Kick-off: flapping songbird toy for cats

Indoor cats get bored with toys that only roll or rattle. A pet-goods maker with its own sewing hall, assembly hall and tooling wants a soft, stuffed songbird that flaps its wings and chirps when a cat taps it. There is no handset; the cat is the control. Plan for 100,000 a year.

What it has to do:
- Start at a tap, flap and chirp, and stop by itself within 20 seconds. Offer slow and fast flapping, the fastest at least 4 beats a second.
- Move each wing tip at least 40 mm per beat, standing on a hard floor or a carpet.
- Run 45 minutes of flapping on one charge. The rating label is fixed at 3.7 V and 2 W.
- Charge from any 5 V USB-C lead within 3 hours.

Limits:
- Wings level and ready for play, no more than 270 mm across the wings, 280 mm from beak to tail end and 80 mm high.
- Mass 115 g, so that a small cat can carry it.
- Soft to the touch all over. No hard part may stand out in play.

How it is treated:
- Cats pin a wing to the floor with a paw or teeth while it runs. The drive must take this without damage.
- The cat must not get at the charging port or the on/off switch. The owner must reach both without tools.
- The cover gets dirty and wet with saliva. The owner must be able to wash it by hand with nothing electrical inside.

How it is built:
- Electrical work and sewing happen in separate halls. Everything electrical must be finished and tested before it meets the cloth.

Materials, processes and suppliers are open.

# The design

**What a beat costs**

A wing of about 7 g has its middle some 67 mm from its pivot. Its weight asks for 0.007 × 9.81 × 67 = 4.6 mN m. Swinging it ±18° at 5 beats a second asks for about 11 mN m more on an even swing, and about 16 where the slotted crank drives it hardest. The cloth at the root and the air also resist, so I design for 25 mN m per wing. The other load case is a wing held still while the motor runs.

**A drive that comes out of the bird**

Washing and separate halls both point to one closed drive module in a pocket. A drive sewn in would save the zip, but the cover could then never be washed without it.

The case is about 33 mm wide, 44 mm high and 65 mm long. It lies in the back under a 100 mm zip, with port and switch on its tail end. To charge, the owner opens the zip and tips the module up by 49°; its levers stay in the wings. The open mouth is about 180 mm round and the tipping module needs 155 mm.

**One motor, one crank, two wings**

A motor per wing would need no shared crank, but a second size-130 motor adds 15 g, and nothing would keep the wings in step. So one motor turns one crank, whose pin runs in slots in the inner ends of both wing levers. One turn is one beat, and the wings can't fall out of step.

The pin stands 2.5 mm off centre and each pivot is 8.06 mm from the crank's axis, which gives asin(2.5/8.06) = 18° each way. An even stroke would hit the floor: 102 mm out from the pivot the wing's underside is about 20 mm up, and 18° would drop it 31 mm. Raising the pivots 1 mm above the crank shifts the stroke to 25° up and 11° down, where the tips just brush the floor.

**Torque through 40:1**

With the pin nearest one pivot, the levers take 2.5/5.56 and 2.5/10.56 of their torque from the crank: 25 × (0.45 + 0.24) = 17 mN m. The motor gives 0.7 mN m at 12,000 rpm. Three meshes at 0.9 each leave 0.7 × 40 × 0.73 = 20 mN m at 300 rpm, or 5 beats a second. The margin is thin.

Two stages would each need about 9:57. A 57-tooth wheel of module 0.5 has a tip radius of at least 14.5 mm, and the case floor is 13.6 mm from the crank's axis. Three stages of 9:30, 9:30 and 10:36 fit. At the last mesh the tooth force is 17/9 = 1.9 N, about 5 MPa on a 3 mm face.

The gears are moulded acetal. The two compound gears run on greased 1.5 mm steel pins held at both ends. The crank runs in the gear plate and the bulkhead.

**Arms that give way**

A 2 mm steel wire would make a simple wing arm. It is about 16 times as stiff as the acetal leaf I use, so a pinned wing would stall the motor at once and load teeth and pins. The leaf is 6 mm wide and tapers from 2.3 to 1.3 mm, so the bend spreads along it. Under the working load it gives 0.45 N × 50² / (2 × 2,800 × 3.7) = 0.054 rad, about 3°.

With the wing held down, strain is estimated at up to 2.4 %, which needs a test. The controller is also to stop the motor on a stall, and a 0.75 A resettable fuse stands behind it.

Each lever ends in a finned paddle, 8 mm both ways, in a cloth sleeve of 8.2 mm. It carries the wing with little lost motion and can still turn when the module tips.

**Cloth that lets the wing move**

A plain seam at the wing root would tie the wing to the body. A pleat there holds over 8 mm of spare cloth above, about 13 mm below and 6 mm at the edges; the beat takes 7, 11 and 5.5. The edges have little to spare, so the pleat is to be tried on a sewn wing. The root is left unfilled, and a baffle in each wing keeps its fibre out.

Plush panels, felt flaps and knit linings are die cut and sewn, which suits this volume and needs only flat patterns. Lining and sleeves form one closed bag, so no fibre reaches the levers. Two moulded foam halves hold the pocket open and leave room for the levers. They weigh about 22 g together, where loose fibre would weigh about 9 g, but fibre would shift into that room.

**Case, cell and wires**

Housing, rear cap, gear plate and front cover are injection moulded in ABS, with walls of 1 to 1.9 mm and mostly 0.6° of draft. The housing is a tube behind a bulkhead, with the gear room in front, so a straight core forms the tube. Only the seven sound holes need a slide.

Motor, cell, speaker, USB-C receptacle, slide switch, vibration switch, plugs, pins and screws are bought. The cell is a 500 mAh pouch, 6 × 25 × 37 mm, with its own protection circuit. A deck, and a strip of card past the deck's end, part it from the board; a shelf parts it from the motor's tags. Stops in the housing take the push of the charging plug on the board.

Seven wires run to three plugs under the board's rear end, which stands 11 mm out of the tube until the cap goes on. No wire crosses a moving joint or enters the gear room.

**Order of work**

The gear pins go into the bulkhead, then gears, gear plate, levers and front cover follow from the front. The housing is turned over once for speaker, motor, cell and board. The leads are plugged in, the cell's last, and two screws close the cap. The module is tested here.

The sewing hall finishes the bird. One lever then goes down its funnel, the limp cover is drawn over the other, and the module follows. For service the module comes out through the zip, and the two rear screws open it.

**Check against the brief**

- Volume of 100,000: not shown yet. Moulded and die-cut parts suit it, but moulding, sewing and assembly times are to be worked out; not costed.
- Size: met. 240 mm across (limit 270), about 245 mm long (280), and about 67 mm high (80) over the nape loop with the zip shut.
- Mass of 115 g: missed. The estimate is 125 g, and the foam, at 150 kg/m³, is the cause. It needs a foam of about 67 kg/m³, 10 g in all: 125 − 12 = 113 g, with 2 g to spare for lacquer, a flap over the zip and a pad at the belly. Whether that still holds the pocket open is to be tested, and the finished bird is to be weighed.
- Tip travel of 40 mm: met on a hard floor. Geometry gives 69 mm; with the arms bent and all play lost, about 50 mm remains. On a carpet the pile stops the downstroke sooner, so that is to be tested.
- 4 beats a second: met at 3.7 V, with 5 at the motor's rated speed; to be tested with the cell nearly empty.
- Start at a tap, stop within 20 s, slow and fast: to be tested. The controller's program, still to be written into the design, is to give 15 s and three speeds.
- 45 minutes: to be tested. The motor alone gets 0.5/0.55 = 0.9 h, and the calls shorten that.
- 3.7 V and 2 W: the voltage is met. The motor takes 3.7 × 0.55 = 2.04 W at its rating, just over the label, and a call of 0.5 W on top would make 2.5 W. So the controller must play the calls only while the motor rests, so that their loads never add up. The average is to be tested; if it is over 2 W, the fast beat must be slowed from 5 toward 4 a second.
- Charge in 3 hours: to be tested. 500 mAh at about 280 mA takes 1.8 h, plus the slow end of the charge. To charge from any USB-C lead, the board needs a 5.1 kΩ resistor from each CC pin to ground.
- Held wing: to be tested, because of the strain in the arm.
- Soft all over: missed at the zip, whose nylon coil and zinc slider are hard to the touch. A plush flap sewn along one side of the zip must cover both, and stay shut under claws. Its cut has to be worked out, as that side is straight with the zip shut and bends round the module with it open, and so has the hold of its free edge. Missed at the belly too: only lining and plush lie under the hard case, so a soft pad must go between them.
- Port and switch out of the cat's reach, no tools for the owner: met. Both lie under the shut zip, which opens by hand.
- Washable cover: met once the module is out. The module has no seals and must stay dry. Saliva can soak through to it, so the board must be lacquered once it is soldered, with its sockets and the slide switch masked. The module is still to be tested in a wet cover.
- Tested before sewing: met.

Tipping the module takes both hands, one on the bird and one on the module. At the most play only 1.1 teeth share the load in the small meshes, so the gears' bores are held to 0.07 mm.

The model below doesn't have the lighter foam, the flap, the belly pad, the CC resistors, the lacquer or the controller's program yet: its foam is the dense one, and its zip is bare. These and the open tests above, first those of the wet cover and the held wing, hold up its release.

design.py (build123d, millimetres) builds the pieces and their assembly, and ends with product, the parts list, where each made piece names the folder of its shop programs. Its other words: bodies: what moves as one, the first standing still; joins: how the copies of a body hold; joints: a tree, each at 0 in the pose drawn; after: joints that move first; holds_by: the pair that keeps a setting, or hand, or load; lifted: off the floor for this move; loops: pins that close a linkage; couples: gears, screws, belts and cables; cables: drawn only; order: each copy with the way it comes from, and how far; show: about six seconds of the product at work; slack: loose by nature, but captive; along: threaded on before the wire is fixed; slings: cloth or cord fast to two bodies; bends: pressed aside as the other moves; yearly: how many are made in a year; spec: the ratings, loads, sizes and flows of such a product; drives: what moves each axis; tolerances: datums, sizes and fits that matter, by piece. Part 1 of 2:

FILE: design.py
"""Flapping and chirping plush sparrow, a cat toy."""

import functools
import math

from build123d import *


# ---------------------------------------------------------------- the bird: x to the right wing, y to the beak
PLUSH, APPLIQUE, LINING = 1.0, 1.5, 0.8  # the cloth is drawn smooth, at the tips of its pile
SEAM = 30  # height of the seam between back and belly
NECK, BEAK_ROOT, TAIL, WING_ROOT = 35, 85, -78, 41
BEAK_SEAM = 33
TIP_R, LIP_R = {"wing": 3, "beak": 2}, 1.2
WING_SEAM, WING_PITCH = 31, -7  # the wings' seam is highest at the trailing edge

# Stuffed shapes, as rows: place along the axis, from and to across it, underside, widest line, top, fullness (2 is an ellipse)
BODY = [(-82, -5, 5, 28, 30, 32, 2.2), (-78, -6.5, 6.5, 27.5, 30, 32.5, 2.2), (-75, -15, 15, 22, 33, 41, 2.2), (-67, -25, 25, 13, 37, 48, 2.2),
        (-54, -32, 32, 4, 39, 52, 2.3), (-37, -38, 38, 1, 38, 55, 2.3), (-20, -43.5, 43.5, 0.5, 34, 58, 2.3), (0, -45, 45, 0, 31, 62, 2.2),
        (15, -44, 44, 0.5, 30, 64, 2.2), (27, -39, 39, 4, 31, 62, 2.2), (35, -33.5, 33.5, 9, 32, 58, 2.1), (41, -30, 30, 14, 33, 55, 2.1)]
HEAD = [(29, -33, 33, 9.5, 32, 57, 2.1), (35, -33, 33, 9.5, 32, 57.5, 2.1), (45, -31, 31, 11, 34, 58.5, 2.1), (54, -27, 27, 13.5, 35, 57.5, 2.1),
        (64, -22, 22, 17, 36, 54, 2.1), (72, -18.5, 18.5, 20, 37, 52, 2.1), (80, -16, 16, 23, 37, 51, 2.1), (85, -11.5, 11.5, 26, 36, 46, 2.1), (88, -6, 6, 31, 36, 41, 2)]
BEAK = [(81, -11.5, 11.5, 25.5, 33, 46, 2.1), (85, -11, 11, 26, 33, 45, 2.1), (96, -9, 9, 27, 32, 41.5, 2.1), (102.5, -6.5, 6.5, 28, 32, 38.5, 2), (105, -3, 3, 30, 32.5, 35, 2)]
WING = [(35, -32, 24, -16, -1, 16, 2), (41, -31, 23, -15, -1, 14.5, 2), (52, -31, 23, -12.5, -2, 12.5, 2.3), (73, -24, 24.5, -11, -3, 12, 2.4),
        (97, -13, 26, -11, -3, 11, 2.4), (110, -4, 24, -10, -3, 9, 2.3), (117, 2, 20, -7, -2, 6, 2.1), (120, 7, 15, -4, -1, 2, 2)]  # heights from its seam

# The pocket under the zip, as half outlines from front to rear at five heights; it slopes as the stowed module does
POCKET = [(4.5, [(0, 17), (8, 17), (13.5, 14), (14.5, 3), (14.5, -12), (14.5, -28), (13.5, -42), (10, -46.5), (4.5, -47), (0, -47)]),
          (14, [(0, 20), (10, 20.5), (17, 18), (18.5, 4), (18.5, -14), (18.5, -31), (18.5, -45.5), (13, -50), (6, -50.5), (0, -50.5)]),
          (28, [(0, 22), (10, 22), (17.5, 18.5), (19.5, 4), (19.5, -15), (19.5, -32), (19, -46), (13.5, -51.5), (6, -53.5), (0, -54)]),
          (43, [(0, 28), (10, 27), (17, 18), (19, 3), (19, -16), (19, -32), (17, -45), (9, -53), (4.5, -63), (0, -70)]),
          (70, [(0, 1), (8, 0), (14, -5), (18.5, -11), (19, -21), (18.5, -31), (12, -40), (4.5, -50), (3, -63), (0, -71)])]
# From the lining a cloth funnel leads each paddle into its sleeve, and shuts the filling out
TROUGH_R, TROUGH_Z, TROUGH_FROM, TROUGH_END, TROUGH_BLEND = 8.3, 20.5, 10, 22, 1.5
SLEEVE_BORE, FUNNEL_END, SLEEVE_TO = 8.2, 42, 74
# A pleat at each wing's root, lost in the pile: a tuck all round, and a fold that hangs under it, with sections as the wing's.
# They hold 9 mm of cloth above, 6 at the edges and 13 below, and the beat takes 7, 5.5 and 11
PLEAT_AT, PLEAT_GAP, TUCK, FOLD = 42.5, 1, (-28, 20, -13.4, -1, 10, 2.3), (-30.5, 22.5, -20, -6, -1, 2.3)
# No filling lies under the zip's front hem, between the pocket's floor and the belly, or where a lever swings its funnel
HEM_ROOM, KEEL_ROOM = (22, 24, 52), (16, (-53, 18), 15)
SWING_W, SWING_Z, LIMP_FROM = 22, (11, 47), 28
FILLED_FROM, BAFFLE_T = 54, 0.5  # the root stays empty and limp, and a baffle keeps the wing's filling out of it

PATCH_AT, PATCH_YAW, PATCH_ROLL = (20, 54.5, 31.5), 7, 5  # rear lower corner of the eye patch's edge, and how that edge runs in to the beak
THROAT_FROM, THROAT_TO, THROAT_TOP = 62, 81, 31
EYE_AT, EYE_L, EYE_W, EYE_H = (61.5, 40.5), 9, 7, 1.2  # y and z
CHEEK_AT, CHEEK_W, CHEEK_L, CHEEK_R, FELT = (54.9, 40.5), 21, 9, 30, 1.0
LOOP_L, LOOP_W, LOOP_GAP, BRAID, LOOP_RISE, LOOP_AT = 12, 5, 2.4, 1.2, 35, (34.2, 59.4)
TACK_L, NAPE_SLOPE = 8, 7  # the loop's ends are bar-tacked to the head
ZIP_Z, ZIP_SLOPE, ZIP_TAPE, ZIP_RISE, ZIP_PITCH, ZIP_FORK = 58, 11, 0.6, 2.4, 1.6, -60
SLIDER_AT = ZIP_FORK - 3.8
ZIP_FLARE = [(14.8, -40), (9.5, -46.5), (3, -52.5)]  # behind the module the tapes stay apart for its end to pass
TAIL_Z, TAIL_DROOP, QUILL = 30, 12, 1.0
BINDING_L, BINDING_W, BINDING_T = 9, 9, 0.8
# Feathers, as rows along the quill: across, back from the tail, width of the vane on each side
SPOTTED = [(1, -7, 0), (1, 4, 0), (3, 16, 0), (9, 27, 0.5), (18, 36, 5), (29, 45, 8.5), (39, 52, 8.5), (46, 56, 5.5)]
BARRED = [(-1, -7, 0), (-1, 4, 0), (-3, 15, 0), (-3, 24, 2), (-5, 33, 4), (-10, 43, 3.5), (-18, 51, 2), (-28, 57, 0.5)]
DOWN = [(0, -1, 0), (0, 3, 1), (0, 8, 7), (1, 14, 9), (3, 20, 7), (5, 25, 3)]
DOWN_FAN, DOWN_ROLL, DOWN_SPLAY, DOWN_DROOP = 14, 14, 44, 14

# ---------------------------------------------------------------- the module: X to the right, Y to the hump, Z to the socket
# Its origin is on the crank's axis, between the levers.
TILT, STOWED = 51, 2  # its slope for charging, and with the zip shut
PADDLES = (0, 12, 26)  # the line of both paddles in the bird, about which the module tips
WALL, DRAFT, PLAY = 1.3, 0.6, 0.15
END_WALL = 1  # thinner, so that the socket lies flush and the charging lamps glow through
SLOPE, ROOT_R = math.tan(math.radians(DRAFT)), 0.4
HALF, FLOOR, BLOCK_TOP, BLOCK_R = 16, -13.6, 9, 5
HUMP_HALF, HUMP_TOP, HUMP_R = 12.5, 29.2, 7.5
SHOULDER = (12.8, 15.4)  # where the block's side ends and the hump's begins
CAP_SEAM, HUMP_END, END, EDGE_R, STEP_BLEND = 45.5, 49.7, 58, 1.6, 1.5
REAR_SCREWS = [(-13.5, 11.3), (13.5, 11.3)]
SCREW_D, SCREW_L, PILOT, PILOT_DEPTH, SCREW_HOLE, BOSS_D = 2, 8, 1.6, 6.4, 2.2, 4.5
SCREW_SEAT, SEAT_D, PEG_L, SHOULDER_CORE = HUMP_END - EDGE_R, 4.3, 2, 2.5
USB_X, USB_W, USB_H, USB_L, USB_OVERHANG = -8, 8.94, 3.26, 6.8, 1.2  # USB Type-C receptacle
USB_MOUTH, USB_WINDOW, WINDOW_BEVEL = (8.34, 2.56), (9.6, 3.9), 0.3
SWITCH_X, SWITCH_BODY, KNOB, KNOB_L, SWITCH_TRAVEL, SWITCH_WINDOW = 6.6, (8.6, 4.4, 4.4), 2, 4, 2, (5.6, 3.2)

# Gear train
MODULE, STAGES, SHIFT, BACKLASH, TIP_RELIEF = 0.5, ((9, 30), (9, 30), (10, 36)), 0.45, 0.1, 0.05
MESH_IN = 0.05  # the axles stand this much closer, as the load parts the wheels by their play; at the most play 1.1 teeth still bear
CENTRES = [MODULE * sum(stage) / 2 - MESH_IN for stage in STAGES]
MOTOR_RPM, RATIO = 12000, math.prod(wheel / pinion for pinion, wheel in STAGES)
GEAR_X = CENTRES[1] / 2
GEAR_Y = math.sqrt(CENTRES[2] ** 2 - GEAR_X ** 2)
FIRST_AT, SECOND_AT = (-GEAR_X, GEAR_Y), (GEAR_X, GEAR_Y)
MOTOR_Y = GEAR_Y + math.sqrt(CENTRES[0] ** 2 - GEAR_X ** 2)
PINION_Z, FIRST_Z, SECOND_Z, CRANK_Z = (13.7, 16.6), (10.2, 14, 16), (6.4, 10.2, 12.4), (6.6, 9.6)  # faces, front to rear
PINION_HUB, PINION_FLOOR = 3.4, 0.8  # the pinion's bore is blind, and stops on the shaft's end
GEAR_PIN, GEAR_PIN_L, GEAR_PIN_END, GEAR_BOSS, RUN, GRIP, LEAD_IN = 1.5, 15, 18.2, 3.4, 0.1, 0.02, 0.2
GEAR_RUN, CRANK_RUN = 0.06, 0.15  # play of the wheels on their pins, and of the crank in its bores
PIN_ROOM = 0.6  # the free seats are this much deeper than their pins, whose length strays by up to 0.5
KNURL, KNURL_TEETH, KNURL_L, AXLE_KNURL_L = 0.075, 12, 4, 1.6  # height of the crests that bite into the plastic
JOURNAL, JOURNAL_FRONT, STUB, STUB_L, STUB_BOSS, COLLAR = 9.2, 3.3, 3, 3, 5.6, 0.2

# Crank and levers
THROW, PIVOT_X, PIN, PIVOT_L, PIVOT_END, CRANK_PIN_L, CRANK_PIN_FRONT = 2.5, 8, 2, 10, 5.2, 12, -3.3
PIVOT_Y = 1  # the pivots stand above the crank, so that the wings beat 25 degrees up and 11 down, to where their tips brush the floor
PIVOTS, PIVOT_SPAN = [(PIVOT_X, PIVOT_Y), (-PIVOT_X, PIVOT_Y)], math.hypot(PIVOT_X, PIVOT_Y)
STROKE = [math.degrees(math.atan2(PIVOT_Y, PIVOT_X) + way * math.asin(THROW / PIVOT_SPAN)) for way in (-1, 1)]
CRANK_TURN = math.degrees(math.asin(PIVOT_Y / THROW))  # its pin in line with the pivots, the wings level
CRANK_PIN_AT = (math.sqrt(THROW ** 2 - PIVOT_Y ** 2), PIVOT_Y)
HUB_D, HUB_L, HUB_BLEND, TONGUE_W, TONGUE_GAP, LEVER_HOLE = 5, 6, 2, 4.8, 0.2, PIN + 2 * RUN
ARM_ROOT, ARM_TIP = 2.3, 1.3  # the arm is an acetal leaf, as stiff damp as dry; it tapers, so that it bends evenly under a held wing, and spares itself, pins and teeth
JOG, JOG_FROM, JOG_TO, JOG_R = 6, 14, 33, 20
PADDLE_FROM, PADDLE_W, FIN_T, REACH = 47, 8, 1.2, 65

# Gear room and lever room
BULKHEAD, PLATE, FLANGE_T = (17.6, 19), (4.6, 6), 1.4
FLANGE_OVER = 0.4  # the gear room stands out this far round the tube
FRONT_SCREWS = [(-8.5, -10.4), (8.5, -10.4), (0, 24.6)]
PILLAR_WEB = 4  # width of the web that joins each lower pillar to the wall
GEAR_ROOM_INSET, LIP_H, LIP_T = 1, 1.2, 1
DOWEL_D, DOWEL_END = 3.6, 1.8  # the gear pins' bosses also locate the front cover
COVER_HALF, COVER_HIGH, COVER_FRONT, COVER_DRAFT, LEVER_WINDOW = 14, 8, -6.7, 3, (-2.5, 6.1)

# Motor, cell, speaker and board
MOTOR_D, MOTOR_FLATS, MOTOR_L, NOSE, TAIL_BOSS, SHAFT_D, SHAFT_L, SHAFT_WHOLE = 20.1, 15.1, 25, (6.15, 1.7), (10, 2.3), 2, 9.4, 38  # FA-130 outline
ARMATURE_D, ARMATURE_L = 12.6, 12
SHAFT_END = BULKHEAD[1] - SHAFT_L
TAG_X, TAG_Z, TAG_L, TAG_W, TAG_T = 3.5, 23, 1.5, 1.8, 0.4
TAG_Y = MOTOR_Y - MOTOR_FLATS / 2 - TAG_L / 2
CAPACITOR, CAPACITOR_LEAD, CAPACITOR_AT = (2, 3.6), 0.5, (TAG_Y + 0.3, MOTOR_L + 1.3)  # it lies behind the end bell
DECK, SHELF = (0, 1), (8.5, 9.5)  # walls at the tube's mouth, under and over the cell: they part it from the board and from the motor's tags
RIB, RIBS_END, MOTOR_RIBS, CELL_RIB_Y = 1.4, 39, (4.4, 5.8), 3.4
WIRE_WAY, SHELF_NOTCH = 12.2, 6  # behind the ribs, deck and board give way to the leads from here outward, and the shelf from there
CELL, CELL_R, CELL_FRONT = (25, 6, 37), 1.2, BULKHEAD[1] + 0.4  # 602535 pouch with its protection board
PAD, PAD_R, PAD_AT, INSULATOR = (18, 16, 1.5), 1.5, 10, (25, 10, 0.5)
SPEAKER_D, SPEAKER_H, SPEAKER_Z, GRILLE_HOLE, GRILLE_PITCH = 20, 3, 29.5, 1.6, 4
SPEAKER_Y = FLOOR + WALL + (CAP_SEAM - SPEAKER_Z) * SLOPE
BOARD_W, BOARD_L, BOARD_T, BOARD_Y, GROOVE_DEPTH = 28.4, 35, 1.0, -4, 1.1
BOARD_NOTCH, NOTCH_R = (8.3, 18), 0.8
CAP_GROOVE_L, GROOVE_FLARE = 3.5, (0.7, 1.5)  # the cap holds the board's rear corners, and centres it before the socket meets its window
BOARD_REAR = END - END_WALL - PLAY
USB_Y, SWITCH_Y = BOARD_Y + BOARD_T + USB_H / 2, BOARD_Y - SWITCH_BODY[2] / 2
SWITCH_SETBACK, SWITCH_LEGS, SWITCH_LEG_HOLE = 0.3, 8.2, 1.5
SENSOR_AT, SENSOR_D, SENSOR_L = (8, 21), 4.6, 12  # the vibration switch lies across under the board, from the end with its leads
# Sockets under the board, where it stands out of the tube until the cap goes on: the middle of the mouth, its turn (180 faces the rear), ways, pitch, width, depth, height
SOCKETS = {"Cell": ((-7.7, 10), 180, 3, 2.0, 7.9, 6.0, 4.8), "Motor": ((10.4, 8.8), -90, 2, 2.0, 5.9, 6.0, 4.8), "Speaker": ((-0.5, 10), 180, 2, 1.25, 4.25, 4.2, 3.5)}
SOCKET_WALL, PLUG_PROUD, WIRE = 0.55, 1.2, 0.8

LOW = (Align.CENTER, Align.CENTER, Align.MIN)
MODULE_PLACE = Pos(*PADDLES) * Rot(90 - TILT, 0, 0) * Pos(0, -PIVOT_Y - JOG, 0)
POCKET_PLACE = Pos(*PADDLES) * Rot(-STOWED, 0, 0) * Pos(*PADDLES).inverse()
BOARD_PLANE = Plane((0, BOARD_Y, BOARD_REAR), x_dir=(1, 0, 0), z_dir=(0, 1, 0))
CELL_PLACE = Pos(0, DECK[1], CAP_SEAM) * Rot(DRAFT, 0, 0) * Pos(0, 0, CELL_FRONT - CAP_SEAM)  # it lies on the deck's draft
WING_PLACE = Pos(0, 0, WING_SEAM) * Rot(WING_PITCH, 0, 0)
RIGHT_PATCH, LEFT_PATCH = [Pos(way * PATCH_AT[0], *PATCH_AT[1:]) * Rot(0, 0, way * PATCH_YAW) * Rot(0, way * PATCH_ROLL, 0) for way in (1, -1)]
ZIP_PLANE = Plane(Pos(0, 0, ZIP_Z) * Rot(ZIP_SLOPE, 0, 0))
SLEEVE_PLANE = Plane((TROUGH_END, *PADDLES[1:]), x_dir=(0, 0, 1), z_dir=(1, 0, 0))
TAIL_PLACE = Pos(0, TAIL, TAIL_Z) * Rot(TAIL_DROOP, 0, 0)


# ---------------------------------------------------------------- stuffed shapes
def stations(rows, count):
    """Rows at even steps, on a smooth curve that passes through the given ones and never overshoots them."""
    steps = [math.dist(a[:6], b[:6]) for a, b in zip(rows, rows[1:])]
    rates = [[(v - u) / h for u, v in zip(a, b)] for a, b, h in zip(rows, rows[1:], steps)]
    slopes = [rates[0], *([2 * p * q / (p + q) if p * q > 0 else 0 for p, q in zip(a, b)] for a, b in zip(rates, rates[1:])), rates[-1]]
    for i in range(count):
        s, k = i * sum(steps) / (count - 1), 0
        while k < len(steps) - 1 and s > steps[k]:
            s, k = s - steps[k], k + 1
        t, h = s / steps[k], steps[k]
        yield [(1 + 2 * t) * (1 - t) ** 2 * a + t * (1 - t) ** 2 * h * p + t * t * (3 - 2 * t) * b + t * t * (t - 1) * h * q
               for a, b, p, q in zip(rows[k], rows[k + 1], slopes[k], slopes[k + 1])]


def ring(row, along, count=20):
    """Points round one row's section."""
    place, start, end, low, widest, high, fullness = row
    points = []
    for k in range(count):
        angle = math.tau * (k - 2.5) / count
        c, s = math.cos(angle), math.sin(angle)
        r = (abs(c) ** fullness + abs(s) ** fullness) ** (-1 / fullness)
        across, z = (start + end + (end - start) * r * c) / 2, widest + r * s * (high - widest if s > 0 else widest - low)
        points.append(Vector(place, across, z) if along == "x" else Vector(-across, place, z))
    return points


def skinned(rings, inset, way):
    """A smooth solid through rings of points that follow each other along way, drawn in all over by inset."""
    wires, last = [], len(rings) - 1
    for i, points in enumerate(rings):
        behind, ahead = rings[max(i - 1, 0)], rings[min(i + 1, last)]
        rounds = [(points[(k + 1) % len(points)] - p).normalized() + (p - points[k - 1]).normalized() for k, p in enumerate(points)]
        points = [p - inset * r.cross(a - b).normalized() for p, r, a, b in zip(points, rounds, ahead, behind)]
        if i in (0, last):
            level = rings[i][0].dot(way) + (-inset if i else inset)
            points = [p + way * (level - p.dot(way)) for p in points]
        wires.append(Wire([Edge.make_spline(points, periodic=True, parameters=list(range(len(points) + 1)))]))
    return Solid.make_loft(wires)


@functools.cache
def stuffed(name, inset=0.0):
    """The outside of body, head, beak or right wing; with inset, what lies that far under it."""
    rows, along, count = {"body": (BODY, "y", 22), "head": (HEAD, "y", 14), "beak": (BEAK, "y", 10), "wing": (WING, "x", 20)}[name]
    way = Vector(1, 0, 0) if along == "x" else Vector(0, 1, 0)
    shape = skinned([ring(row, along) for row in stations(rows, count)], inset, way)
    if name in TIP_R and not inset:
        return shape.fillet(TIP_R[name], shape.faces().sort_by(Axis((0, 0, 0), way))[-1].edges())
    return shape


@functools.cache
def pocket(grow=0.0):
    """The room that the module lies in, grown all over."""
    rows = stations([(z, *[v for spot in half for v in spot]) for z, half in POCKET], 18)
    halves = [(z, list(zip(flat[::2], flat[1::2]))) for z, *flat in rows]
    rings = [[Vector(x, y, z) for x, y in half[:0:-1]] + [Vector(-x, y, z) for x, y in half[:-1]] for z, half in halves]
    return POCKET_PLACE * skinned([points[4:] + points[:4] for points in rings], -grow, Vector(0, 0, 1))


@functools.cache
def opened_body(inset=0.0):
    """The body with its pocket."""
    return stuffed("body", inset) - pocket(inset)


@functools.cache
def pleated_wing(inset=0.0):
    """The right wing with the pleat at its root."""
    def disc(span, section):
        start, end, low, widest, high, fullness = section
        points = ring((span[0], start + inset, end - inset, low + inset, widest, high - inset, fullness), "x")
        return Solid.extrude(Face(Wire([Edge.make_spline(points, periodic=True)])), (span[1] - span[0], 0, 0))

    tuck = (PLEAT_AT - inset, PLEAT_AT + PLEAT_GAP + inset)
    fold = (tuck[1], PLEAT_AT + 2 * (PLEAT_GAP + PLUSH) - inset)
    with BuildPart(mode=Mode.PRIVATE) as part:
        add(stuffed("wing", inset))
        add(between(x=tuck) - disc(tuck, TUCK), mode=Mode.SUBTRACT)
        add(disc(fold, FOLD))
    return part.part


def between(x=(-200, 200), y=(-200, 200), z=(-200, 200)):
    """The room between seams."""
    return Solid.make_box(x[1] - x[0], y[1] - y[0], z[1] - z[0], Plane((x[0], y[0], z[0])))


def panel(outside, inside, seams):
    """The cloth between two surfaces, as far as its seams."""
    with BuildPart() as part:
        add(outside)
        add(seams, mode=Mode.INTERSECT)
        add(inside, mode=Mode.SUBTRACT)
    return part.part


def other_side(piece):
    with BuildPart() as part:
        add(piece)
        mirror(about=Plane.YZ, mode=Mode.REPLACE)
    return part.part


def on_head(y, z, lift=0.0):
    """A plane that touches the right side of the head, or of a patch that thick on it; its x points to the beak."""
    skin = stuffed("head", -lift)
    point, normal = max(skin.find_intersection_points(Axis((0, y, z), (1, 0, 0))), key=lambda hit: hit[0].X)
    return Plane(point, x_dir=Vector(0, 0, 1).cross(normal), z_dir=normal)


def mirrored(plane):
    """The same place on the left, for a piece that is symmetric about its own x."""
    flip = lambda v: Vector(-v.X, v.Y, v.Z)
    return Plane(flip(plane.origin), x_dir=flip(plane.x_dir), z_dir=flip(plane.z_dir))


# ---------------------------------------------------------------- the cover
@functools.cache
def make_right_back():
    """Half the back. At the zip it turns down into the pocket as a facing."""
    with BuildPart() as part:
        add(opened_body())
        lip = part.edges().sort_by(lambda edge: edge.bounding_box().min.Z)[-1]
        add(opened_body(PLUSH), mode=Mode.SUBTRACT)
        fillet(lip, LIP_R)
        add(between((0, WING_ROOT), (TAIL, NECK), (SEAM, 100)), mode=Mode.INTERSECT)
    return part.part


def make_left_back():
    return other_side(make_right_back())


def make_belly():
    return panel(stuffed("body"), stuffed("body", PLUSH), between((-WING_ROOT, WING_ROOT), (TAIL, NECK), (-10, SEAM)))


@functools.cache
def make_right_wing_top():
    return panel(pleated_wing(), pleated_wing(PLUSH), between(x=(WING_ROOT, 200), z=(0, 100)))


def make_left_wing_top():
    return other_side(make_right_wing_top())


@functools.cache
def make_right_wing_underside():
    return panel(pleated_wing(), pleated_wing(PLUSH), between(x=(WING_ROOT, 200), z=(-100, 0)))


def make_left_wing_underside():
    return other_side(make_right_wing_underside())


@functools.cache
def make_right_head():
    return panel(stuffed("head"), stuffed("head", PLUSH), between((0, 100), (NECK, BEAK_ROOT)))


def make_left_head():
    return other_side(make_right_head())


def make_upper_beak():
    return panel(stuffed("beak"), stuffed("beak", PLUSH), between(y=(BEAK_ROOT, 200), z=(BEAK_SEAM, 100)))


def make_lower_beak():
    return panel(stuffed("beak"), stuffed("beak", PLUSH), between(y=(BEAK_ROOT, 200), z=(0, BEAK_SEAM)))


def under_patch(inset=0.0):
    """The head, seen from the rear lower corner of the right eye patch."""
    return RIGHT_PATCH.inverse() * stuffed("head", inset)


@functools.cache
def make_right_eye_patch():
    return panel(under_patch(-APPLIQUE), under_patch(), between((0, 50), (0, 50), (0, 50)))


def make_left_eye_patch():
    return other_side(make_right_eye_patch())


def make_throat_patch():
    return panel(stuffed("head", -APPLIQUE), stuffed("head"), between(y=(THROAT_FROM, THROAT_TO), z=(0, THROAT_TOP)))


def make_cheek_flap():
    """A half moon of felt, curled to the head; its straight edge lies on x = 0."""
    with BuildPart() as part:
        with BuildSketch(Plane.YZ):
            with Locations((0, -CHEEK_R)):
                Circle(CHEEK_R + FELT)
                Circle(CHEEK_R, mode=Mode.SUBTRACT)
        extrude(amount=-CHEEK_L - 1)
        with BuildSketch():
            Ellipse(CHEEK_L, CHEEK_W / 2)
        extrude(amount=CHEEK_L, both=True, mode=Mode.INTERSECT)
    return part.part


def make_eye():
    with BuildPart() as part:
        with BuildSketch():
            Ellipse(EYE_L / 2, EYE_W / 2)
        extrude(amount=EYE_H)
        fillet(part.edges().group_by(Axis.Z)[-1], 0.7 * EYE_H)
    return part.part


def folded_tape(length, width, gap, thickness):
    """A tape folded in two: the ends on y = 0, the fold toward +y."""
    with BuildPart() as part:
        with BuildSketch(Plane.YZ):
            SlotOverall(2 * length, gap + 2 * thickness)
            SlotOverall(2 * (length - thickness), gap, mode=Mode.SUBTRACT)
            split(bisect_by=Plane.YZ)
        extrude(amount=width / 2, both=True)
    return part.part


def make_nape_loop():
    """The ends are pinched together, and lie flat on the head under the loop."""
    root = -LOOP_GAP / 2 - BRAID
    with BuildPart() as part:
        add(folded_tape(LOOP_L, LOOP_W, LOOP_GAP, BRAID))
        Box(LOOP_W, BRAID, LOOP_GAP, align=(Align.CENTER, Align.MIN, Align.CENTER))
        with Locations(Pos(0, 0, root) * Rot(NAPE_SLOPE - LOOP_RISE, 0, 0)):
            Box(LOOP_W, TACK_L, BRAID, align=(Align.CENTER, Align.MIN, Align.MIN))
    return part.part


def make_feather_binding():
    return folded_tape(BINDING_L, BINDING_W, QUILL, BINDING_T)


def feather(rows, barbs, closed=0.75, quill=QUILL):
    """A bent quill in the XY plane with a thin vane, whose barbs part beyond the closed share of its width."""
    spine = Edge.make_spline([Vector(x, -back, width) for x, back, width in rows])
    flat = lambda v: Vector(v.X, v.Y)
    spots = [(flat(spine @ t), flat(spine % t).normalized(), (spine @ t).Z, k % 2) for k in range(2 * barbs + 1) for t in [k / (2 * barbs)]]
    with BuildPart() as part:
        with BuildSketch():
            Polygon(*[p + side * Vector(-way.Y, way.X) * quill / 2 for side in (1, -1) for p, way, _, _ in spots[::2][::side]], align=None)
        extrude(amount=quill / 2, both=True)
        vane = [spot for spot in spots if spot[2] > quill / 2]
        with BuildSketch():
            Polygon(*[p + side * Vector(-way.Y, way.X) * (quill / 4 + width * (1 if tip else closed)) + way * width * (0.9 if tip else 0.4)
                      for side in (1, -1) for p, way, width, tip in vane[::side]], align=None)
        extrude(amount=quill / 5, both=True)
    return part.part


def make_spotted_feather():
    return feather(SPOTTED, 16)


def make_barred_feather():
    return feather(BARRED, 18)


def make_down():
    """A tuft of two open plumes that curl away from each other."""
    plume = feather(DOWN, 9, 0.6, 0.6 * QUILL)
    with BuildPart() as part:
        with Locations(Rot(0, 0, DOWN_FAN) * Rot(0, DOWN_ROLL, 0), Rot(0, 0, -DOWN_FAN) * Rot(0, 180 - DOWN_ROLL, 0)):
            add(plume)
    return part.part


def zip_edge():
    """The toothed edge of the right tape, in the zip's plane: it hugs the module, props it up by its lower corner, and runs in to the slider."""
    hug = 1.2
    round_module = [(0.6, HUMP_TOP + hug), (7, HUMP_TOP + 0.8 * hug), (HUMP_HALF - 0.6, HUMP_TOP - 2.4), (HUMP_HALF + hug, HUMP_TOP - HUMP_R), (HALF + 0.4, SHOULDER[0] + 2),
                    (HALF + hug, BLOCK_TOP), (HALF + hug, 0), (HALF + 0.5, FLOOR + BLOCK_R), (HALF - 0.8, FLOOR + 1.2)]
    points = [ZIP_PLANE.to_local_coords(ZIP_PLANE.intersect(Axis(in_module(x, y, 0), module_way()))) for x, y in round_module]
    return Spline([(p.X, p.Y) for p in points] + ZIP_FLARE + [(1.3, ZIP_FORK)])


def make_zip():
    """Both tapes, spread round the module."""
    edge = zip_edge()
    count = int(edge.length / ZIP_PITCH)
    spots = [(edge @ (k / count), edge % (k / count)) for k in range(count + 1)]
    lean = ZIP_PLANE.to_local_coords(ZIP_PLANE.origin + module_way())
    beside = lambda p, way, off: p + Vector(-way.Y, way.X) * off
    opening = ZIP_PLANE.offset(ZIP_TAPE).location.inverse() * section(pocket(), ZIP_PLANE.offset(ZIP_TAPE))
    with BuildPart() as half:
        with BuildSketch(Plane.XY.offset(ZIP_TAPE / 2)):
            Polygon(*[beside(p, way, 0.6) for p, way in spots[::2]], *[beside(p, way, -0.2) for p, way in spots[::2][::-1]], align=None)
        extrude(amount=ZIP_RISE, dir=lean)
        crest = lean * ZIP_RISE + Vector(0, 0, ZIP_TAPE)
        with Locations(*[Location(beside(p, way, 0.2) + crest, math.degrees(math.atan2(way.Y, way.X))) for p, way in spots[1:-2]]):
            Box(ZIP_PITCH / 2, 1.2, 1.4)
    with BuildPart() as part:
        with BuildSketch():
            add(opening)
            Polygon(*[p for p, _ in spots[::2]], *[(-p.X, p.Y) for p, _ in spots[::2][::-1]], align=None, mode=Mode.SUBTRACT)
        extrude(amount=ZIP_TAPE)
        add(half.part)
        mirror(half.part, Plane.YZ)
    return part.part


def make_zip_slider():
    """It stands where the tapes part, its tab laid back along the closed end."""
    with BuildPart() as part:
        with BuildSketch():
            Trapezoid(5.4, 6, 78, rotation=180)
            fillet(vertices(), 0.8)
        extrude(amount=2.2)
        with BuildSketch(Plane.XY.offset(1.6)):
            with Locations((0, -3)):
                SlotOverall(8, 3, rotation=90)
                SlotOverall(5, 1.2, rotation=90, mode=Mode.SUBTRACT)
        extrude(amount=1.2)
    return part.part


def troughs(grow=0.0):
    """Round rooms that lead the levers out of the pocket."""
    return [Solid.make_cylinder(TROUGH_R + grow, TROUGH_END - TROUGH_FROM + grow + 2, Plane((way * (TROUGH_FROM - grow), PADDLES[1], TROUGH_Z), z_dir=(way, 0, 0))) for way in (1, -1)]


def lined_room(grow=0.0):
    """The pocket and its troughs, which run into it with a round."""
    with BuildPart(mode=Mode.PRIVATE) as part:
        add([pocket(grow), *troughs(grow)])
        mouths = [part.edges().filter_by(GeomType.BSPLINE).sort_by_distance((way * TROUGH_END, PADDLES[1], TROUGH_Z))[0] for way in (1, -1)]
        fillet(mouths, TROUGH_BLEND - grow)
    return part.part


def make_pocket_lining():
    """A bag under the facings, sewn all round to them and to the sleeves, so that no filling reaches the module"""
    return panel(lined_room(LINING), lined_room(), between(x=(-TROUGH_END, TROUGH_END), z=(0, SEAM)))


def sleeve_room(grow=0.0, past=0.0):
    """The inside of a wing's sleeve along z, from the funnel's mouth to its closed tip, grown all over; with past, it runs on beyond the mouth."""
    mouth, neck, radius = (TROUGH_Z - PADDLES[2], 0), FUNNEL_END - TROUGH_END, SLEEVE_BORE / 2 + grow
    with BuildPart(mode=Mode.PRIVATE) as part:
        for z, at, r in ((0, mouth, TROUGH_R + grow), (neck, (0, 0), radius)):
            with BuildSketch(Plane.XY.offset(z)):
                with Locations(at):
                    Circle(r)
        loft()
        extrude(part.faces().sort_by(Axis.Z)[-1], SLEEVE_TO - FUNNEL_END + grow)
        fillet(part.edges().sort_by(Axis.Z)[-1], 0.4 * SLEEVE_BORE + grow)
        if past:
            extrude(part.faces().sort_by(Axis.Z)[0], past)
    return part.part


def make_wing_sleeve():
    """Stretch knit, from the lining to the paddle's tip"""
    with BuildPart() as part:
        add(sleeve_room(LINING))
        add(sleeve_room(past=1), mode=Mode.SUBTRACT)
    return part.part


def baffle_outline():
    """The inside of the wing where its filling begins, about the paddle: across, then up."""
    cut = make_right_wing_filling().faces().filter_by(Plane.YZ).sort_by(Axis.X)[0]
    return [(p.Y - PADDLES[1], p.Z - PADDLES[2]) for p in cut.outer_wire().positions([k / 64 for k in range(64)])]


def make_wing_baffle():
    """Sewn to the wing all round, and to the sleeve that passes through it"""
    points = baffle_outline()
    with BuildPart() as part:
        with BuildSketch():
            with BuildLine():
                Spline(points, periodic=True)
            make_face()
            Circle(SLEEVE_BORE / 2 + LINING, mode=Mode.SUBTRACT)
        extrude(amount=BAFFLE_T)
    return part.part


def filled_half():
    """The room inside the right half of the body, short of the feathers' binding and of the limp wing root."""
    wing_root = between((LIMP_FROM, FILLED_FROM), (PADDLES[1] - SWING_W / 2 - 1, PADDLES[1] + SWING_W / 2 + 1))
    return (stuffed("body", PLUSH) & between((0, WING_ROOT), (TAIL + BINDING_L, NECK))) - wing_root


def unfilled():
    """What the lining, the right lever, the zip's front hem and the module's bed take of it."""
    hem = between((-1, HEM_ROOM[0]), (-PADDLES[1], HEM_ROOM[1]), (HEM_ROOM[2], 100))
    keel = between((-1, KEEL_ROOM[0]), KEEL_ROOM[1], (-1, KEEL_ROOM[2]))
    with BuildPart(mode=Mode.PRIVATE) as swing:
        with BuildSketch(Plane.YZ.offset(-1)):
            with Locations((PADDLES[1], sum(SWING_Z) / 2)):
                RectangleRounded(SWING_W, SWING_Z[1] - SWING_Z[0], TROUGH_R)
        extrude(amount=FILLED_FROM)
    return pocket(PLUSH) + [swing.part, hem, keel]


@functools.cache
def make_right_body_filling():
    """Half the cushion that holds the pocket open."""
    with BuildPart() as part:
        add(filled_half())
        add(unfilled(), mode=Mode.SUBTRACT)
    return part.part


def make_left_body_filling():
    return other_side(make_right_body_filling())


def make_head_filling():
    with BuildPart() as part:
        add(stuffed("head", PLUSH) & between(y=(NECK, BEAK_ROOT)))
        add(stuffed("beak", PLUSH) & between(y=(BEAK_ROOT, 200)))
    return part.part


@functools.cache
def make_right_wing_filling():
    with BuildPart() as part:
        add(WING_PLACE * stuffed("wing", PLUSH))
        add(between(x=(FILLED_FROM, 200)), mode=Mode.INTERSECT)
        add(SLEEVE_PLANE.location * sleeve_room(LINING), mode=Mode.SUBTRACT)
    return part.part


def make_left_wing_filling():
    return other_side(make_right_wing_filling())


# ---------------------------------------------------------------- the module's case
def in_module(x, y, z):
    return (MODULE_PLACE * Pos(x, y, z)).position


def module_way(x=0, y=0, z=1):
    return in_module(x, y, z) - in_module(0, 0, 0)


def outline(corners, inset=0.0):
    """A face that is symmetric about x = 0, from its right-hand corners (x, y, radius), drawn in by inset."""
    corners = [*corners, *[(-x, y, r) for x, y, r in corners[::-1]]]
    with BuildSketch(mode=Mode.PRIVATE) as sketch:
        Polygon(*[(x, y) for x, y, _ in corners], align=None)
        for x, y, radius in corners:
            fillet(sketch.vertices().sort_by_distance((x, y, 0))[0], radius)
        if inset:
            offset(amount=-inset)
    return sketch.sketch.face()


STEPPED = [(HALF, FLOOR, BLOCK_R), (HALF, SHOULDER[0], 2.4), (HUMP_HALF, SHOULDER[1], 2.4), (HUMP_HALF, HUMP_TOP, HUMP_R)]
BLOCK = [(HALF, FLOOR, BLOCK_R), (HALF, BLOCK_TOP, 2.2)]
GEAR_ROOM = [(HALF, FLOOR, BLOCK_R), (HALF, SHOULDER[1], 10), (HUMP_HALF + 0.6, HUMP_TOP, HUMP_R)]
BOARD_ROOM = [(HALF - WALL, FLOOR + WALL, BLOCK_R - WALL), (HALF - WALL, DECK[0], 0.8)]
CELL_ROOM = [(HALF - WALL, DECK[1], 0.8), (HALF - WALL, SHELF[0], 0.8)]
MOTOR_ROOM = [(HUMP_HALF - WALL, SHELF[1], 0.8), (HUMP_HALF - WALL, HUMP_TOP - WALL, HUMP_R - WALL)]
SEAT_WALL = REAR_SCREWS[1][0] - SEAT_D / 2 - WALL  # in the cap, the motor's room keeps a whole wall from the screws' seats
TAIL_ROOM = [(SEAT_WALL, BLOCK_TOP, 0.8), (SEAT_WALL, SHOULDER[0] + WALL, 1), (HUMP_HALF - WALL, SHOULDER[1] + WALL, 1), MOTOR_ROOM[1]]
LEVER_BOX = [(COVER_HALF, -COVER_HIGH, 3), (COVER_HALF, COVER_HIGH, 3)]
COVER_FLANGE = [(HALF - 0.5, FLOOR, BLOCK_R), (HALF - 0.5, BLOCK_TOP, 6), (3, HUMP_TOP - 1, 3)]


def drafted(face, start, end, taper=DRAFT):
    """A face drawn from z = start to z = end, narrowing as it goes."""
    solid = Solid.extrude(Pos(0, 0, start) * face, (0, 0, end - start))
    return solid.draft(solid.faces().filter_by(Plane.XY, reverse=True), Plane((0, 0, start), z_dir=(0, 0, end - start)), taper)


def hollow(face, start, end, taper=DRAFT):
    """That shape as a hollow, rounded where its walls meet its floor."""
    solid = drafted(face, start, end, taper)
    return solid.fillet(ROOT_R, solid.edges().group_by(Axis.Z)[-1 if end > start else 0])


def post(at, d, start, end, taper=DRAFT):
    """A boss or a core pin, d across at start."""
    plane = Plane((*at, start), z_dir=(0, 0, end - start))
    narrowing = abs(end - start) * math.tan(math.radians(taper))
    return Solid.make_cone(d / 2, d / 2 - narrowing, abs(end - start), plane) if taper else Solid.make_cylinder(d / 2, abs(end - start), plane)


def rib(x, y, start, end):
    """A rib over the spans x and y."""
    return drafted(Pos(sum(x) / 2, sum(y) / 2) * Face.make_rect(abs(x[1] - x[0]), abs(y[1] - y[0])), start, end)


def ribs(x, y, start, end):
    """That rib on both sides."""
    return [rib(x, y, start, end), rib((-x[0], -x[1]), y, start, end)]


def bore(at, d, start, end, lead_in=0.3, slope=0.0):
    """A hole with a chamfered mouth at start; with slope, it is d across at the middle of a screw's grip."""
    r, depth = d / 2 + slope * PILOT_DEPTH / 2, abs(end - start)
    section = Face(Wire.make_polygon([(0, 0, 0), (r + lead_in, 0, 0), (r, 0, lead_in), (r - slope * depth, 0, depth), (0, 0, depth)]))
    return Plane((*at, start), z_dir=(0, 0, end - start)).location * Solid.revolve(section, 360, Axis.Z)


def grille():
    """Where the sound holes pierce the floor."""
    return [(0, SPEAKER_Z)] + [(GRILLE_PITCH * math.cos(math.radians(a)), SPEAKER_Z + GRILLE_PITCH * math.sin(math.radians(a))) for a in range(0, 360, 60)]


def tube_room():
    """The hollow behind the bulkhead: a room each for board, cell and motor, with ways for the leads between them at the mouth."""
    with BuildPart(mode=Mode.PRIVATE) as part:
        add([hollow(outline(room), CAP_SEAM, BULKHEAD[1]) for room in (BOARD_ROOM, CELL_ROOM, MOTOR_ROOM)])
        add(ribs((WIRE_WAY, HALF - WALL), (DECK[0] - 1.2, DECK[1] + 1.2), CAP_SEAM, RIBS_END))
        add(rib((SHELF_NOTCH, HUMP_HALF - WALL), (SHELF[0] - 1.2, SHELF[1] + 1.2), CAP_SEAM, RIBS_END))
    return part.part


def shoulder_cores():
    """They hollow the shoulders from the gear room, as far as the rear screws' holes."""
    return [post(at, SHOULDER_CORE, BULKHEAD[0], CAP_SEAM - PILOT_DEPTH) for at in REAR_SCREWS]


def make_housing():
    """A tube for motor, cell, board and speaker behind a bulkhead, and the gear room before it. The gears' pins are pressed into it."""
    front, rear = BULKHEAD
    gear_seats = [(FIRST_AT, FIRST_Z[2] + PLAY), (SECOND_AT, SECOND_Z[2] + PLAY)]
    crank_seat = CRANK_Z[1] + COLLAR + PLAY
    with BuildPart() as part:
        add([drafted(outline(STEPPED, -(CAP_SEAM - rear) * SLOPE), rear, CAP_SEAM), drafted(outline(GEAR_ROOM, -FLANGE_OVER), rear, PLATE[1])])
        add([tube_room(), hollow(outline(GEAR_ROOM, GEAR_ROOM_INSET), PLATE[1], front)], mode=Mode.SUBTRACT)
        # ribs hold the motor by its flats, and the cell by its sides
        add([*ribs(MOTOR_RIBS, (sum(SHELF) / 2, MOTOR_Y - MOTOR_FLATS / 2 - RUN), rear, RIBS_END - 1),
             *ribs(MOTOR_RIBS, (MOTOR_Y + MOTOR_FLATS / 2 + RUN, HUMP_TOP - WALL / 2), rear, RIBS_END - 1),
             *ribs((CELL[0] / 2 + 2 * PLAY, HALF - WALL / 2), (CELL_RIB_Y, CELL_RIB_Y + RIB), rear, RIBS_END - 1)])
        # a groove for each edge of the board, with a stop that takes the push of the charging plug
        groove, below, above = (BOARD_W / 2 - GROOVE_DEPTH, HALF - WALL / 2), BOARD_Y - RUN, BOARD_Y + BOARD_T + RUN
        add([*ribs(groove, (below - RIB, below), rear, RIBS_END - 1), *ribs(groove, (above, above + RIB), rear, RIBS_END - 1)])
        add(ribs((groove[0] + 0.2, groove[1]), (below - RIB / 2, above + RIB / 2), rear, BOARD_REAR - BOARD_L - PLAY))
        # rails that centre the speaker over its sound holes
        add(ribs((SPEAKER_D / 2 + RUN, SPEAKER_D / 2 + RUN + RIB), (FLOOR + WALL / 2, FLOOR + WALL + RIB), rear, SPEAKER_Z + 3))
        add([Solid.make_cylinder(GRILLE_HOLE / 2, 3, Plane((x, FLOOR - 1, z), z_dir=(0, 1, 0))) for x, z in grille()], mode=Mode.SUBTRACT)
        # pillars for the gear plate, the lower two joined to the wall, and bosses for the gears
        add([rib((x - PILLAR_WEB / 2, x + PILLAR_WEB / 2), (FLOOR + WALL / 2, y), front, PLATE[1]) for x, y in FRONT_SCREWS[:2]])
        add([*[post(at, BOSS_D, front, PLATE[1]) for at in FRONT_SCREWS], *[post(at, GEAR_BOSS, front, seat) for at, seat in gear_seats],
             post((0, 0), STUB_BOSS, front, crank_seat)])
        add([*[bore(at, PILOT, PLATE[1], front, slope=SLOPE) for at in FRONT_SCREWS],
             *[bore(at, PILOT, CAP_SEAM, CAP_SEAM - PILOT_DEPTH, slope=SLOPE) for at in REAR_SCREWS], *shoulder_cores(),
             *[bore(at, GEAR_PIN - GRIP, seat, GEAR_PIN_END, LEAD_IN) for at, seat in gear_seats],
             bore((0, 0), STUB + CRANK_RUN, crank_seat, crank_seat + STUB_L), post((0, 0), STUB - 0.2, crank_seat + STUB_L, front),
             bore((0, MOTOR_Y), NOSE[0] + RUN, rear, front)], mode=Mode.SUBTRACT)
    return part.part


def windows(start, end, grow=0.0, taper=0):
    """The room of the socket's and the switch's window."""
    with BuildPart(mode=Mode.PRIVATE) as part:
        for at, (width, height), radius in (((USB_X, USB_Y), USB_WINDOW, 1.6), ((SWITCH_X, SWITCH_Y), SWITCH_WINDOW, 0.4)):
            with BuildSketch(mode=Mode.PRIVATE) as window:
                with Locations(at):
                    RectangleRounded(width + 2 * grow, height + 2 * grow, radius + grow)
            add(drafted(window.sketch.face(), start, end, taper) if taper else Solid.extrude(Pos(0, 0, start) * window.sketch.face(), (0, 0, end - start)))
    return part.part


def cap_room():
    """The hollow of the rear cap. The block's roof carries the shelf on over the cell; it and the windows have a lead-in."""
    roof, floor = BLOCK_TOP - WALL, END - END_WALL
    with BuildPart(mode=Mode.PRIVATE) as part:
        add([hollow(outline(TAIL_ROOM), CAP_SEAM, HUMP_END - WALL), hollow(outline(BLOCK, WALL), CAP_SEAM, floor)])
        with BuildSketch(Plane.YZ):
            Polygon((roof - 1, CAP_SEAM), (roof + 0.4, CAP_SEAM), (roof - 1, CAP_SEAM + 2.8), align=None)
        extrude(amount=CELL[0] / 2, both=True)
        add(windows(floor, floor + WINDOW_BEVEL, WINDOW_BEVEL, 45))
    return part.part


def cap_grooves():
    """Jaws in the cap's corners that take the board's rear edge."""
    mouth, (flare, flare_l) = END - END_WALL - CAP_GROOVE_L, GROOVE_FLARE
    with BuildPart(mode=Mode.PRIVATE) as part:
        with BuildSketch(Plane.YZ.offset(BOARD_W / 2 - GROOVE_DEPTH)):
            for face, way in ((BOARD_Y - RUN, -1), (BOARD_Y + BOARD_T + RUN, 1)):
                corners = [(flare, mouth), (RIB, mouth), (RIB + 0.1, END - END_WALL), (0, END - END_WALL), (0.05, mouth + flare_l)]
                Polygon(*[(face + way * off, z) for off, z in corners[::way]], align=None)
        extrude(amount=HALF - WALL / 2 - BOARD_W / 2 + GROOVE_DEPTH)
        mirror(about=Plane.YZ)
    return part.part


def make_rear_cap():
    """It closes the tube, holds the motor's tail and the board's rear edge, and has the windows for socket and switch."""
    motor_tail = BULKHEAD[1] + MOTOR_L + 2 * PLAY
    top, bottom, side = HUMP_TOP - WALL - RUN, FLOOR + WALL + RUN, HUMP_HALF - WALL - RUN
    with BuildPart() as part:
        add(drafted(outline(STEPPED), CAP_SEAM, HUMP_END))
        fillet(part.edges().group_by(Axis.Z)[-1], EDGE_R)
        with BuildPart() as block:
            add(drafted(outline(BLOCK, 0.02), CAP_SEAM + 0.5, END))
            fillet(block.edges().group_by(Axis.Z)[-1], EDGE_R)
        # the blend between the hump's end and the block's top
        with BuildSketch(Plane.YZ):
            with Locations((BLOCK_TOP - 0.1, HUMP_END)):
                Rectangle(2 * STEP_BLEND, 2 * STEP_BLEND)
            with Locations((BLOCK_TOP - 0.1 + STEP_BLEND, HUMP_END + STEP_BLEND)):
                Circle(STEP_BLEND, mode=Mode.SUBTRACT)
        extrude(amount=REAR_SCREWS[1][0] - 1, both=True)
        add(cap_room(), mode=Mode.SUBTRACT)
        add([cap_grooves(), post((0, MOTOR_Y), TAIL_BOSS[0] + 2.4, HUMP_END - WALL, motor_tail)])
        add(bore((0, MOTOR_Y), TAIL_BOSS[0] + 2 * RUN, motor_tail, HUMP_END - WALL, LEAD_IN, SLOPE), mode=Mode.SUBTRACT)
        # ribs on the walls run out as pegs that find the housing's mouth
        add([*ribs((3, 4.2), (top - 1.1, top), CAP_SEAM, CAP_SEAM - PEG_L), *ribs((2.9, 4.3), (top - 1.2, top + 0.5), HUMP_END - WALL, CAP_SEAM),
             *ribs((7, 8.1), (bottom, bottom + 1.2), CAP_SEAM, CAP_SEAM - PEG_L), *ribs((6.8, 8.3), (bottom - 0.5, bottom + 1.4), END - END_WALL, CAP_SEAM),
             *ribs((side - 1, side), (SHOULDER[0] - 1, SHOULDER[0] + 0.6), CAP_SEAM, CAP_SEAM - PEG_L)])
        # seats for the screws, open to the side
        with BuildSketch(mode=Mode.PRIVATE) as seats:
            with Locations(*[(x + math.copysign(2, x), y) for x, y in REAR_SCREWS]):
                SlotCenterToCenter(4, SEAT_D)
        add([drafted(seat, HUMP_END + STEP_BLEND, SCREW_SEAT, 1) for seat in seats.faces()], mode=Mode.SUBTRACT)
        add([post(at, SCREW_HOLE, CAP_SEAM, SCREW_SEAT, 0) for at in REAR_SCREWS], mode=Mode.SUBTRACT)
        add([windows(END - END_WALL, END), windows(END, END - WINDOW_BEVEL, WINDOW_BEVEL, 45)], mode=Mode.SUBTRACT)
    return part.part


def gear_plate_bores():
    """The gear pins' blind seats and the crank's bearing, all entered from the gear room."""
    seats = [(FIRST_AT, FIRST_Z[0] - PLAY), (SECOND_AT, SECOND_Z[0] - PLAY)]
    return [*[bore(at, GEAR_PIN + RUN / 2, seat, GEAR_PIN_END - GEAR_PIN_L - PIN_ROOM, LEAD_IN) for at, seat in seats], bore((0, 0), JOURNAL + CRANK_RUN, CRANK_Z[0] - PLAY, PLATE[0])]


def make_gear_plate():
    """It carries the front of all three gears, and the levers' pivots are pressed into it"""
    front, rear = PLATE
    gear_seats = [(FIRST_AT, FIRST_Z[0] - PLAY), (SECOND_AT, SECOND_Z[0] - PLAY)]
    with BuildPart() as part:
        # a lip finds the gear room's mouth
        add(drafted(outline(GEAR_ROOM, GEAR_ROOM_INSET + RUN / 2), rear, rear + LIP_H))
        add([drafted(outline(GEAR_ROOM, GEAR_ROOM_INSET + RUN / 2 + LIP_T), rear + LIP_H, rear), *[post(at, BOSS_D + 3, rear, rear + LIP_H, 0) for at in FRONT_SCREWS]], mode=Mode.SUBTRACT)
        add(drafted(outline(GEAR_ROOM, RUN - FLANGE_OVER), rear, front))
        add([*[post(at, GEAR_BOSS, rear, seat) for at, seat in gear_seats], *[post(at, DOWEL_D, front, DOWEL_END, 0) for at, _ in gear_seats],
             post((0, 0), JOURNAL + 2.4, rear, CRANK_Z[0] - PLAY), *[post(at, BOSS_D, front, HUB_L / 2 + PLAY) for at in PIVOTS]])
        add([*[post(at, SCREW_HOLE, front, rear, 0) for at in FRONT_SCREWS], *gear_plate_bores(),
             *[bore(at, PIN - GRIP, HUB_L / 2 + PLAY, PIVOT_END, LEAD_IN) for at in PIVOTS]], mode=Mode.SUBTRACT)
    return part.part


def lever_box(inset=0.0):
    """The front cover's box; with inset, its hollow."""
    return hollow(outline(LEVER_BOX, inset), PLATE[0], COVER_FRONT + inset, COVER_DRAFT)


def lever_windows():
    return drafted(Pos(0, sum(LEVER_WINDOW) / 2) * Face.make_rect(3 * HALF, LEVER_WINDOW[1] - LEVER_WINDOW[0]), PLATE[0], -HUB_L / 2 - 1, COVER_DRAFT)


def cover_bores():
    """Holes for the gear plate's dowels, and blind seats for the pivot pins."""
    return [*[bore(at, DOWEL_D + RUN, PLATE[0], PLATE[0] - FLANGE_T) for at in (FIRST_AT, SECOND_AT)],
            *[bore(at, PIN + RUN, -HUB_L / 2 - PLAY, PIVOT_END - PIVOT_L - PIN_ROOM) for at in PIVOTS]]


def make_front_cover():
    """A box over the levers, with a window at each side, on a flange"""
    floor = COVER_FRONT + WALL
    with BuildPart() as part:
        add([drafted(outline(COVER_FLANGE), PLATE[0], PLATE[0] - FLANGE_T), lever_box()])
        add(lever_box(WALL), mode=Mode.SUBTRACT)
        add(lever_windows(), mode=Mode.SUBTRACT)
        add([post(at, BOSS_D, floor, -HUB_L / 2 - PLAY) for at in PIVOTS])
        add([*[post(at, SCREW_HOLE, PLATE[0], PLATE[0] - FLANGE_T, 0) for at in FRONT_SCREWS], *cover_bores()], mode=Mode.SUBTRACT)
    return part.part

# ---------------------------------------------------------------- gears and levers
def toothed(teeth, shift):
    """An involute spur gear's face, 20 degrees, one tooth on +X."""
    pressure, pitch = math.radians(20), MODULE * teeth / 2
    base, root, tip = pitch * math.cos(pressure), pitch - MODULE * (1.25 - shift), pitch + MODULE * (1 + shift) - TIP_RELIEF * (shift > 0)
    involute = lambda angle: math.tan(angle) - angle
    thick = MODULE * (math.pi / 2 + 2 * shift * math.tan(pressure)) - BACKLASH / 2
    half = lambda r: thick / (2 * pitch) + involute(pressure) - involute(math.acos(min(base / r, 1)))
    radii = [root] + [max(base, root) + (tip - max(base, root)) * k / 4 for k in range(1, 5)]
    polar = lambda r, angle: Vector(r * math.cos(angle), r * math.sin(angle))
    edges, step = [], math.tau / teeth
    for at in (k * step for k in range(teeth)):
        rising, falling = [polar(r, at - half(r)) for r in radii], [polar(r, at + half(r)) for r in radii[::-1]]
        edges += [Edge.make_spline(rising), Edge.make_line(rising[-1], falling[0]), Edge.make_spline(falling), Edge.make_line(falling[-1], polar(root, at + step - half(root)))]
    return Face(Wire(edges))


def meshed(wheel_at, wheel_turn, pinion_at, stage):
    """How far a pinion is turned so that its teeth stand in its wheel's gaps."""
    line = math.degrees(math.atan2(pinion_at[1] - wheel_at[1], pinion_at[0] - wheel_at[0]))
    return line + 180 + (180 - stage[1] * (wheel_turn - line)) / stage[0]


def make_pinion():
    """Its hub passes the second gear's wheel, and is shut at the end, so that the press stops at the right depth."""
    with BuildPart() as part:
        extrude(Pos(0, 0, PINION_Z[0]) * toothed(STAGES[0][0], SHIFT), PINION_Z[1] - PINION_Z[0])
        add(post((0, 0), PINION_HUB, PINION_Z[0], SHAFT_END - PINION_FLOOR))
        chamfer(part.edges().group_by(Axis.Z)[0], LEAD_IN)
        add(bore((0, 0), SHAFT_D - GRIP, PINION_Z[1], SHAFT_END, LEAD_IN), mode=Mode.SUBTRACT)
    return part.part


def compound_gear(wheel, pinion, faces):
    with BuildPart() as part:
        extrude(Pos(0, 0, faces[0]) * toothed(pinion, SHIFT), faces[1] - faces[0])
        extrude(Pos(0, 0, faces[1]) * toothed(wheel, -SHIFT), faces[2] - faces[1])
        add(bore((0, 0), GEAR_PIN + GEAR_RUN, faces[2], faces[0], LEAD_IN), mode=Mode.SUBTRACT)
    return part.part


def make_first_gear():
    return compound_gear(STAGES[0][1], STAGES[1][0], FIRST_Z)


def make_second_gear():
    return compound_gear(STAGES[1][1], STAGES[2][0], SECOND_Z)


def make_crank_gear():
    """Its journal runs in the gear plate and its stub in the bulkhead, in silicone grease; the knurled crank pin is pressed into the journal."""
    front, rear = CRANK_Z
    floor = CRANK_PIN_FRONT + CRANK_PIN_L
    with BuildPart() as part:
        extrude(Pos(0, 0, front) * toothed(STAGES[2][1], -SHIFT), rear - front)
        add([post((0, 0), JOURNAL, front, JOURNAL_FRONT, 0), post((0, 0), STUB_BOSS - 0.6, rear, rear + COLLAR, 0), post((0, 0), STUB, rear, rear + COLLAR + STUB_L, 0)])
        chamfer(part.edges().group_by(Axis.Z)[0] + part.edges().group_by(Axis.Z)[-1], 0.3)
        with BuildSketch(mode=Mode.PRIVATE) as coring:
            Circle(JOURNAL / 2 - 1.2)
            with Locations((THROW, 0)):
                Circle(BOSS_D / 2, mode=Mode.SUBTRACT)
            fillet(coring.vertices().filter_by(lambda v: abs(v.Y) > 1), 0.55)
        add([drafted(coring.sketch.face(), JOURNAL_FRONT, rear - WALL), bore((THROW, 0), PIN - GRIP, JOURNAL_FRONT, floor, LEAD_IN)], mode=Mode.SUBTRACT)
    return part.part


def make_wing_lever():
    """The right lever, about its pivot; turned over, it is the left one. Its slotted tongue takes half the hub's length.
    A fin makes the paddle as high as it is wide: it fills its sleeve without lost motion, and still turns in it as the module tips."""
    parting, slot = TONGUE_GAP / 2, (PIVOT_SPAN - THROW - PLAY, PIVOT_SPAN + THROW + PLAY)
    path = [(0, 0), (JOG_FROM, 0), (JOG_TO, JOG), (PADDLE_FROM, JOG), (REACH + 1, JOG)]
    thickness = lambda x: ARM_TIP + (ARM_ROOT - ARM_TIP) * max(1 - x / PADDLE_FROM, 0) ** 0.75
    with BuildSketch() as arm:
        with BuildLine():
            upper, lower = [FilletPolyline(*[(x, y + way * thickness(x) / 2) for x, y in path], radius=JOG_R) for way in (1, -1)]
            for end in (0, 1):
                Line(upper @ end, lower @ end)
        make_face()
        Circle(HUB_D / 2)
        fillet(arm.vertices().filter_by(lambda v: 0 < v.X < HUB_D / 2 and abs(v.Y) > ARM_ROOT / 4), HUB_BLEND)
    with BuildPart() as part:
        add([drafted(arm.sketch.face(), parting, way * PADDLE_W) for way in (1, -1)])
        with BuildSketch(Plane.XZ):
            with Locations((-HUB_D, 0)):
                Rectangle(PADDLE_FROM + HUB_D + PADDLE_W / 2, HUB_L, align=(Align.MIN, Align.CENTER))
            with Locations(((PADDLE_FROM + REACH) / 2, 0)):
                SlotOverall(REACH - PADDLE_FROM, PADDLE_W)
        extrude(amount=2 * JOG, both=True, mode=Mode.INTERSECT)
        with BuildSketch():
            with Locations(((PADDLE_FROM + REACH - RUN) / 2, JOG)):
                SlotOverall(REACH - PADDLE_FROM - RUN, PADDLE_W)
        extrude(amount=FIN_T / 2, both=True)
        with BuildSketch(Plane.XY.offset(parting)):
            with Locations((-slot[1] / 2, 0)):
                SlotCenterToCenter(slot[1], TONGUE_W)
            with Locations((-sum(slot) / 2, 0)):
                SlotCenterToCenter(slot[1] - slot[0], LEVER_HOLE, mode=Mode.SUBTRACT)
        extrude(amount=HUB_L / 2 - parting)
        add([bore((0, 0), LEVER_HOLE, way * HUB_L / 2, parting) for way in (1, -1)], mode=Mode.SUBTRACT)
    return part.part


# ---------------------------------------------------------------- board and bought parts
def make_board():
    """The bare board: x across, y from the socket's edge forward, with a notch for leads in each side"""
    with BuildPart() as part:
        with BuildSketch():
            Rectangle(BOARD_W, BOARD_L, align=(Align.CENTER, Align.MIN))
            with Locations(*[(way * BOARD_W / 2, sum(BOARD_NOTCH) / 2) for way in (1, -1)]):
                RectangleRounded(BOARD_W - 2 * WIRE_WAY, BOARD_NOTCH[1] - BOARD_NOTCH[0], NOTCH_R, mode=Mode.SUBTRACT)
        extrude(amount=BOARD_T)
        with Locations((SWITCH_X, SWITCH_SETBACK + SWITCH_BODY[1] / 2, BOARD_T)):
            with GridLocations(SWITCH_LEGS, 0, 2, 1):
                Hole(SWITCH_LEG_HOLE / 2)
    return part.part
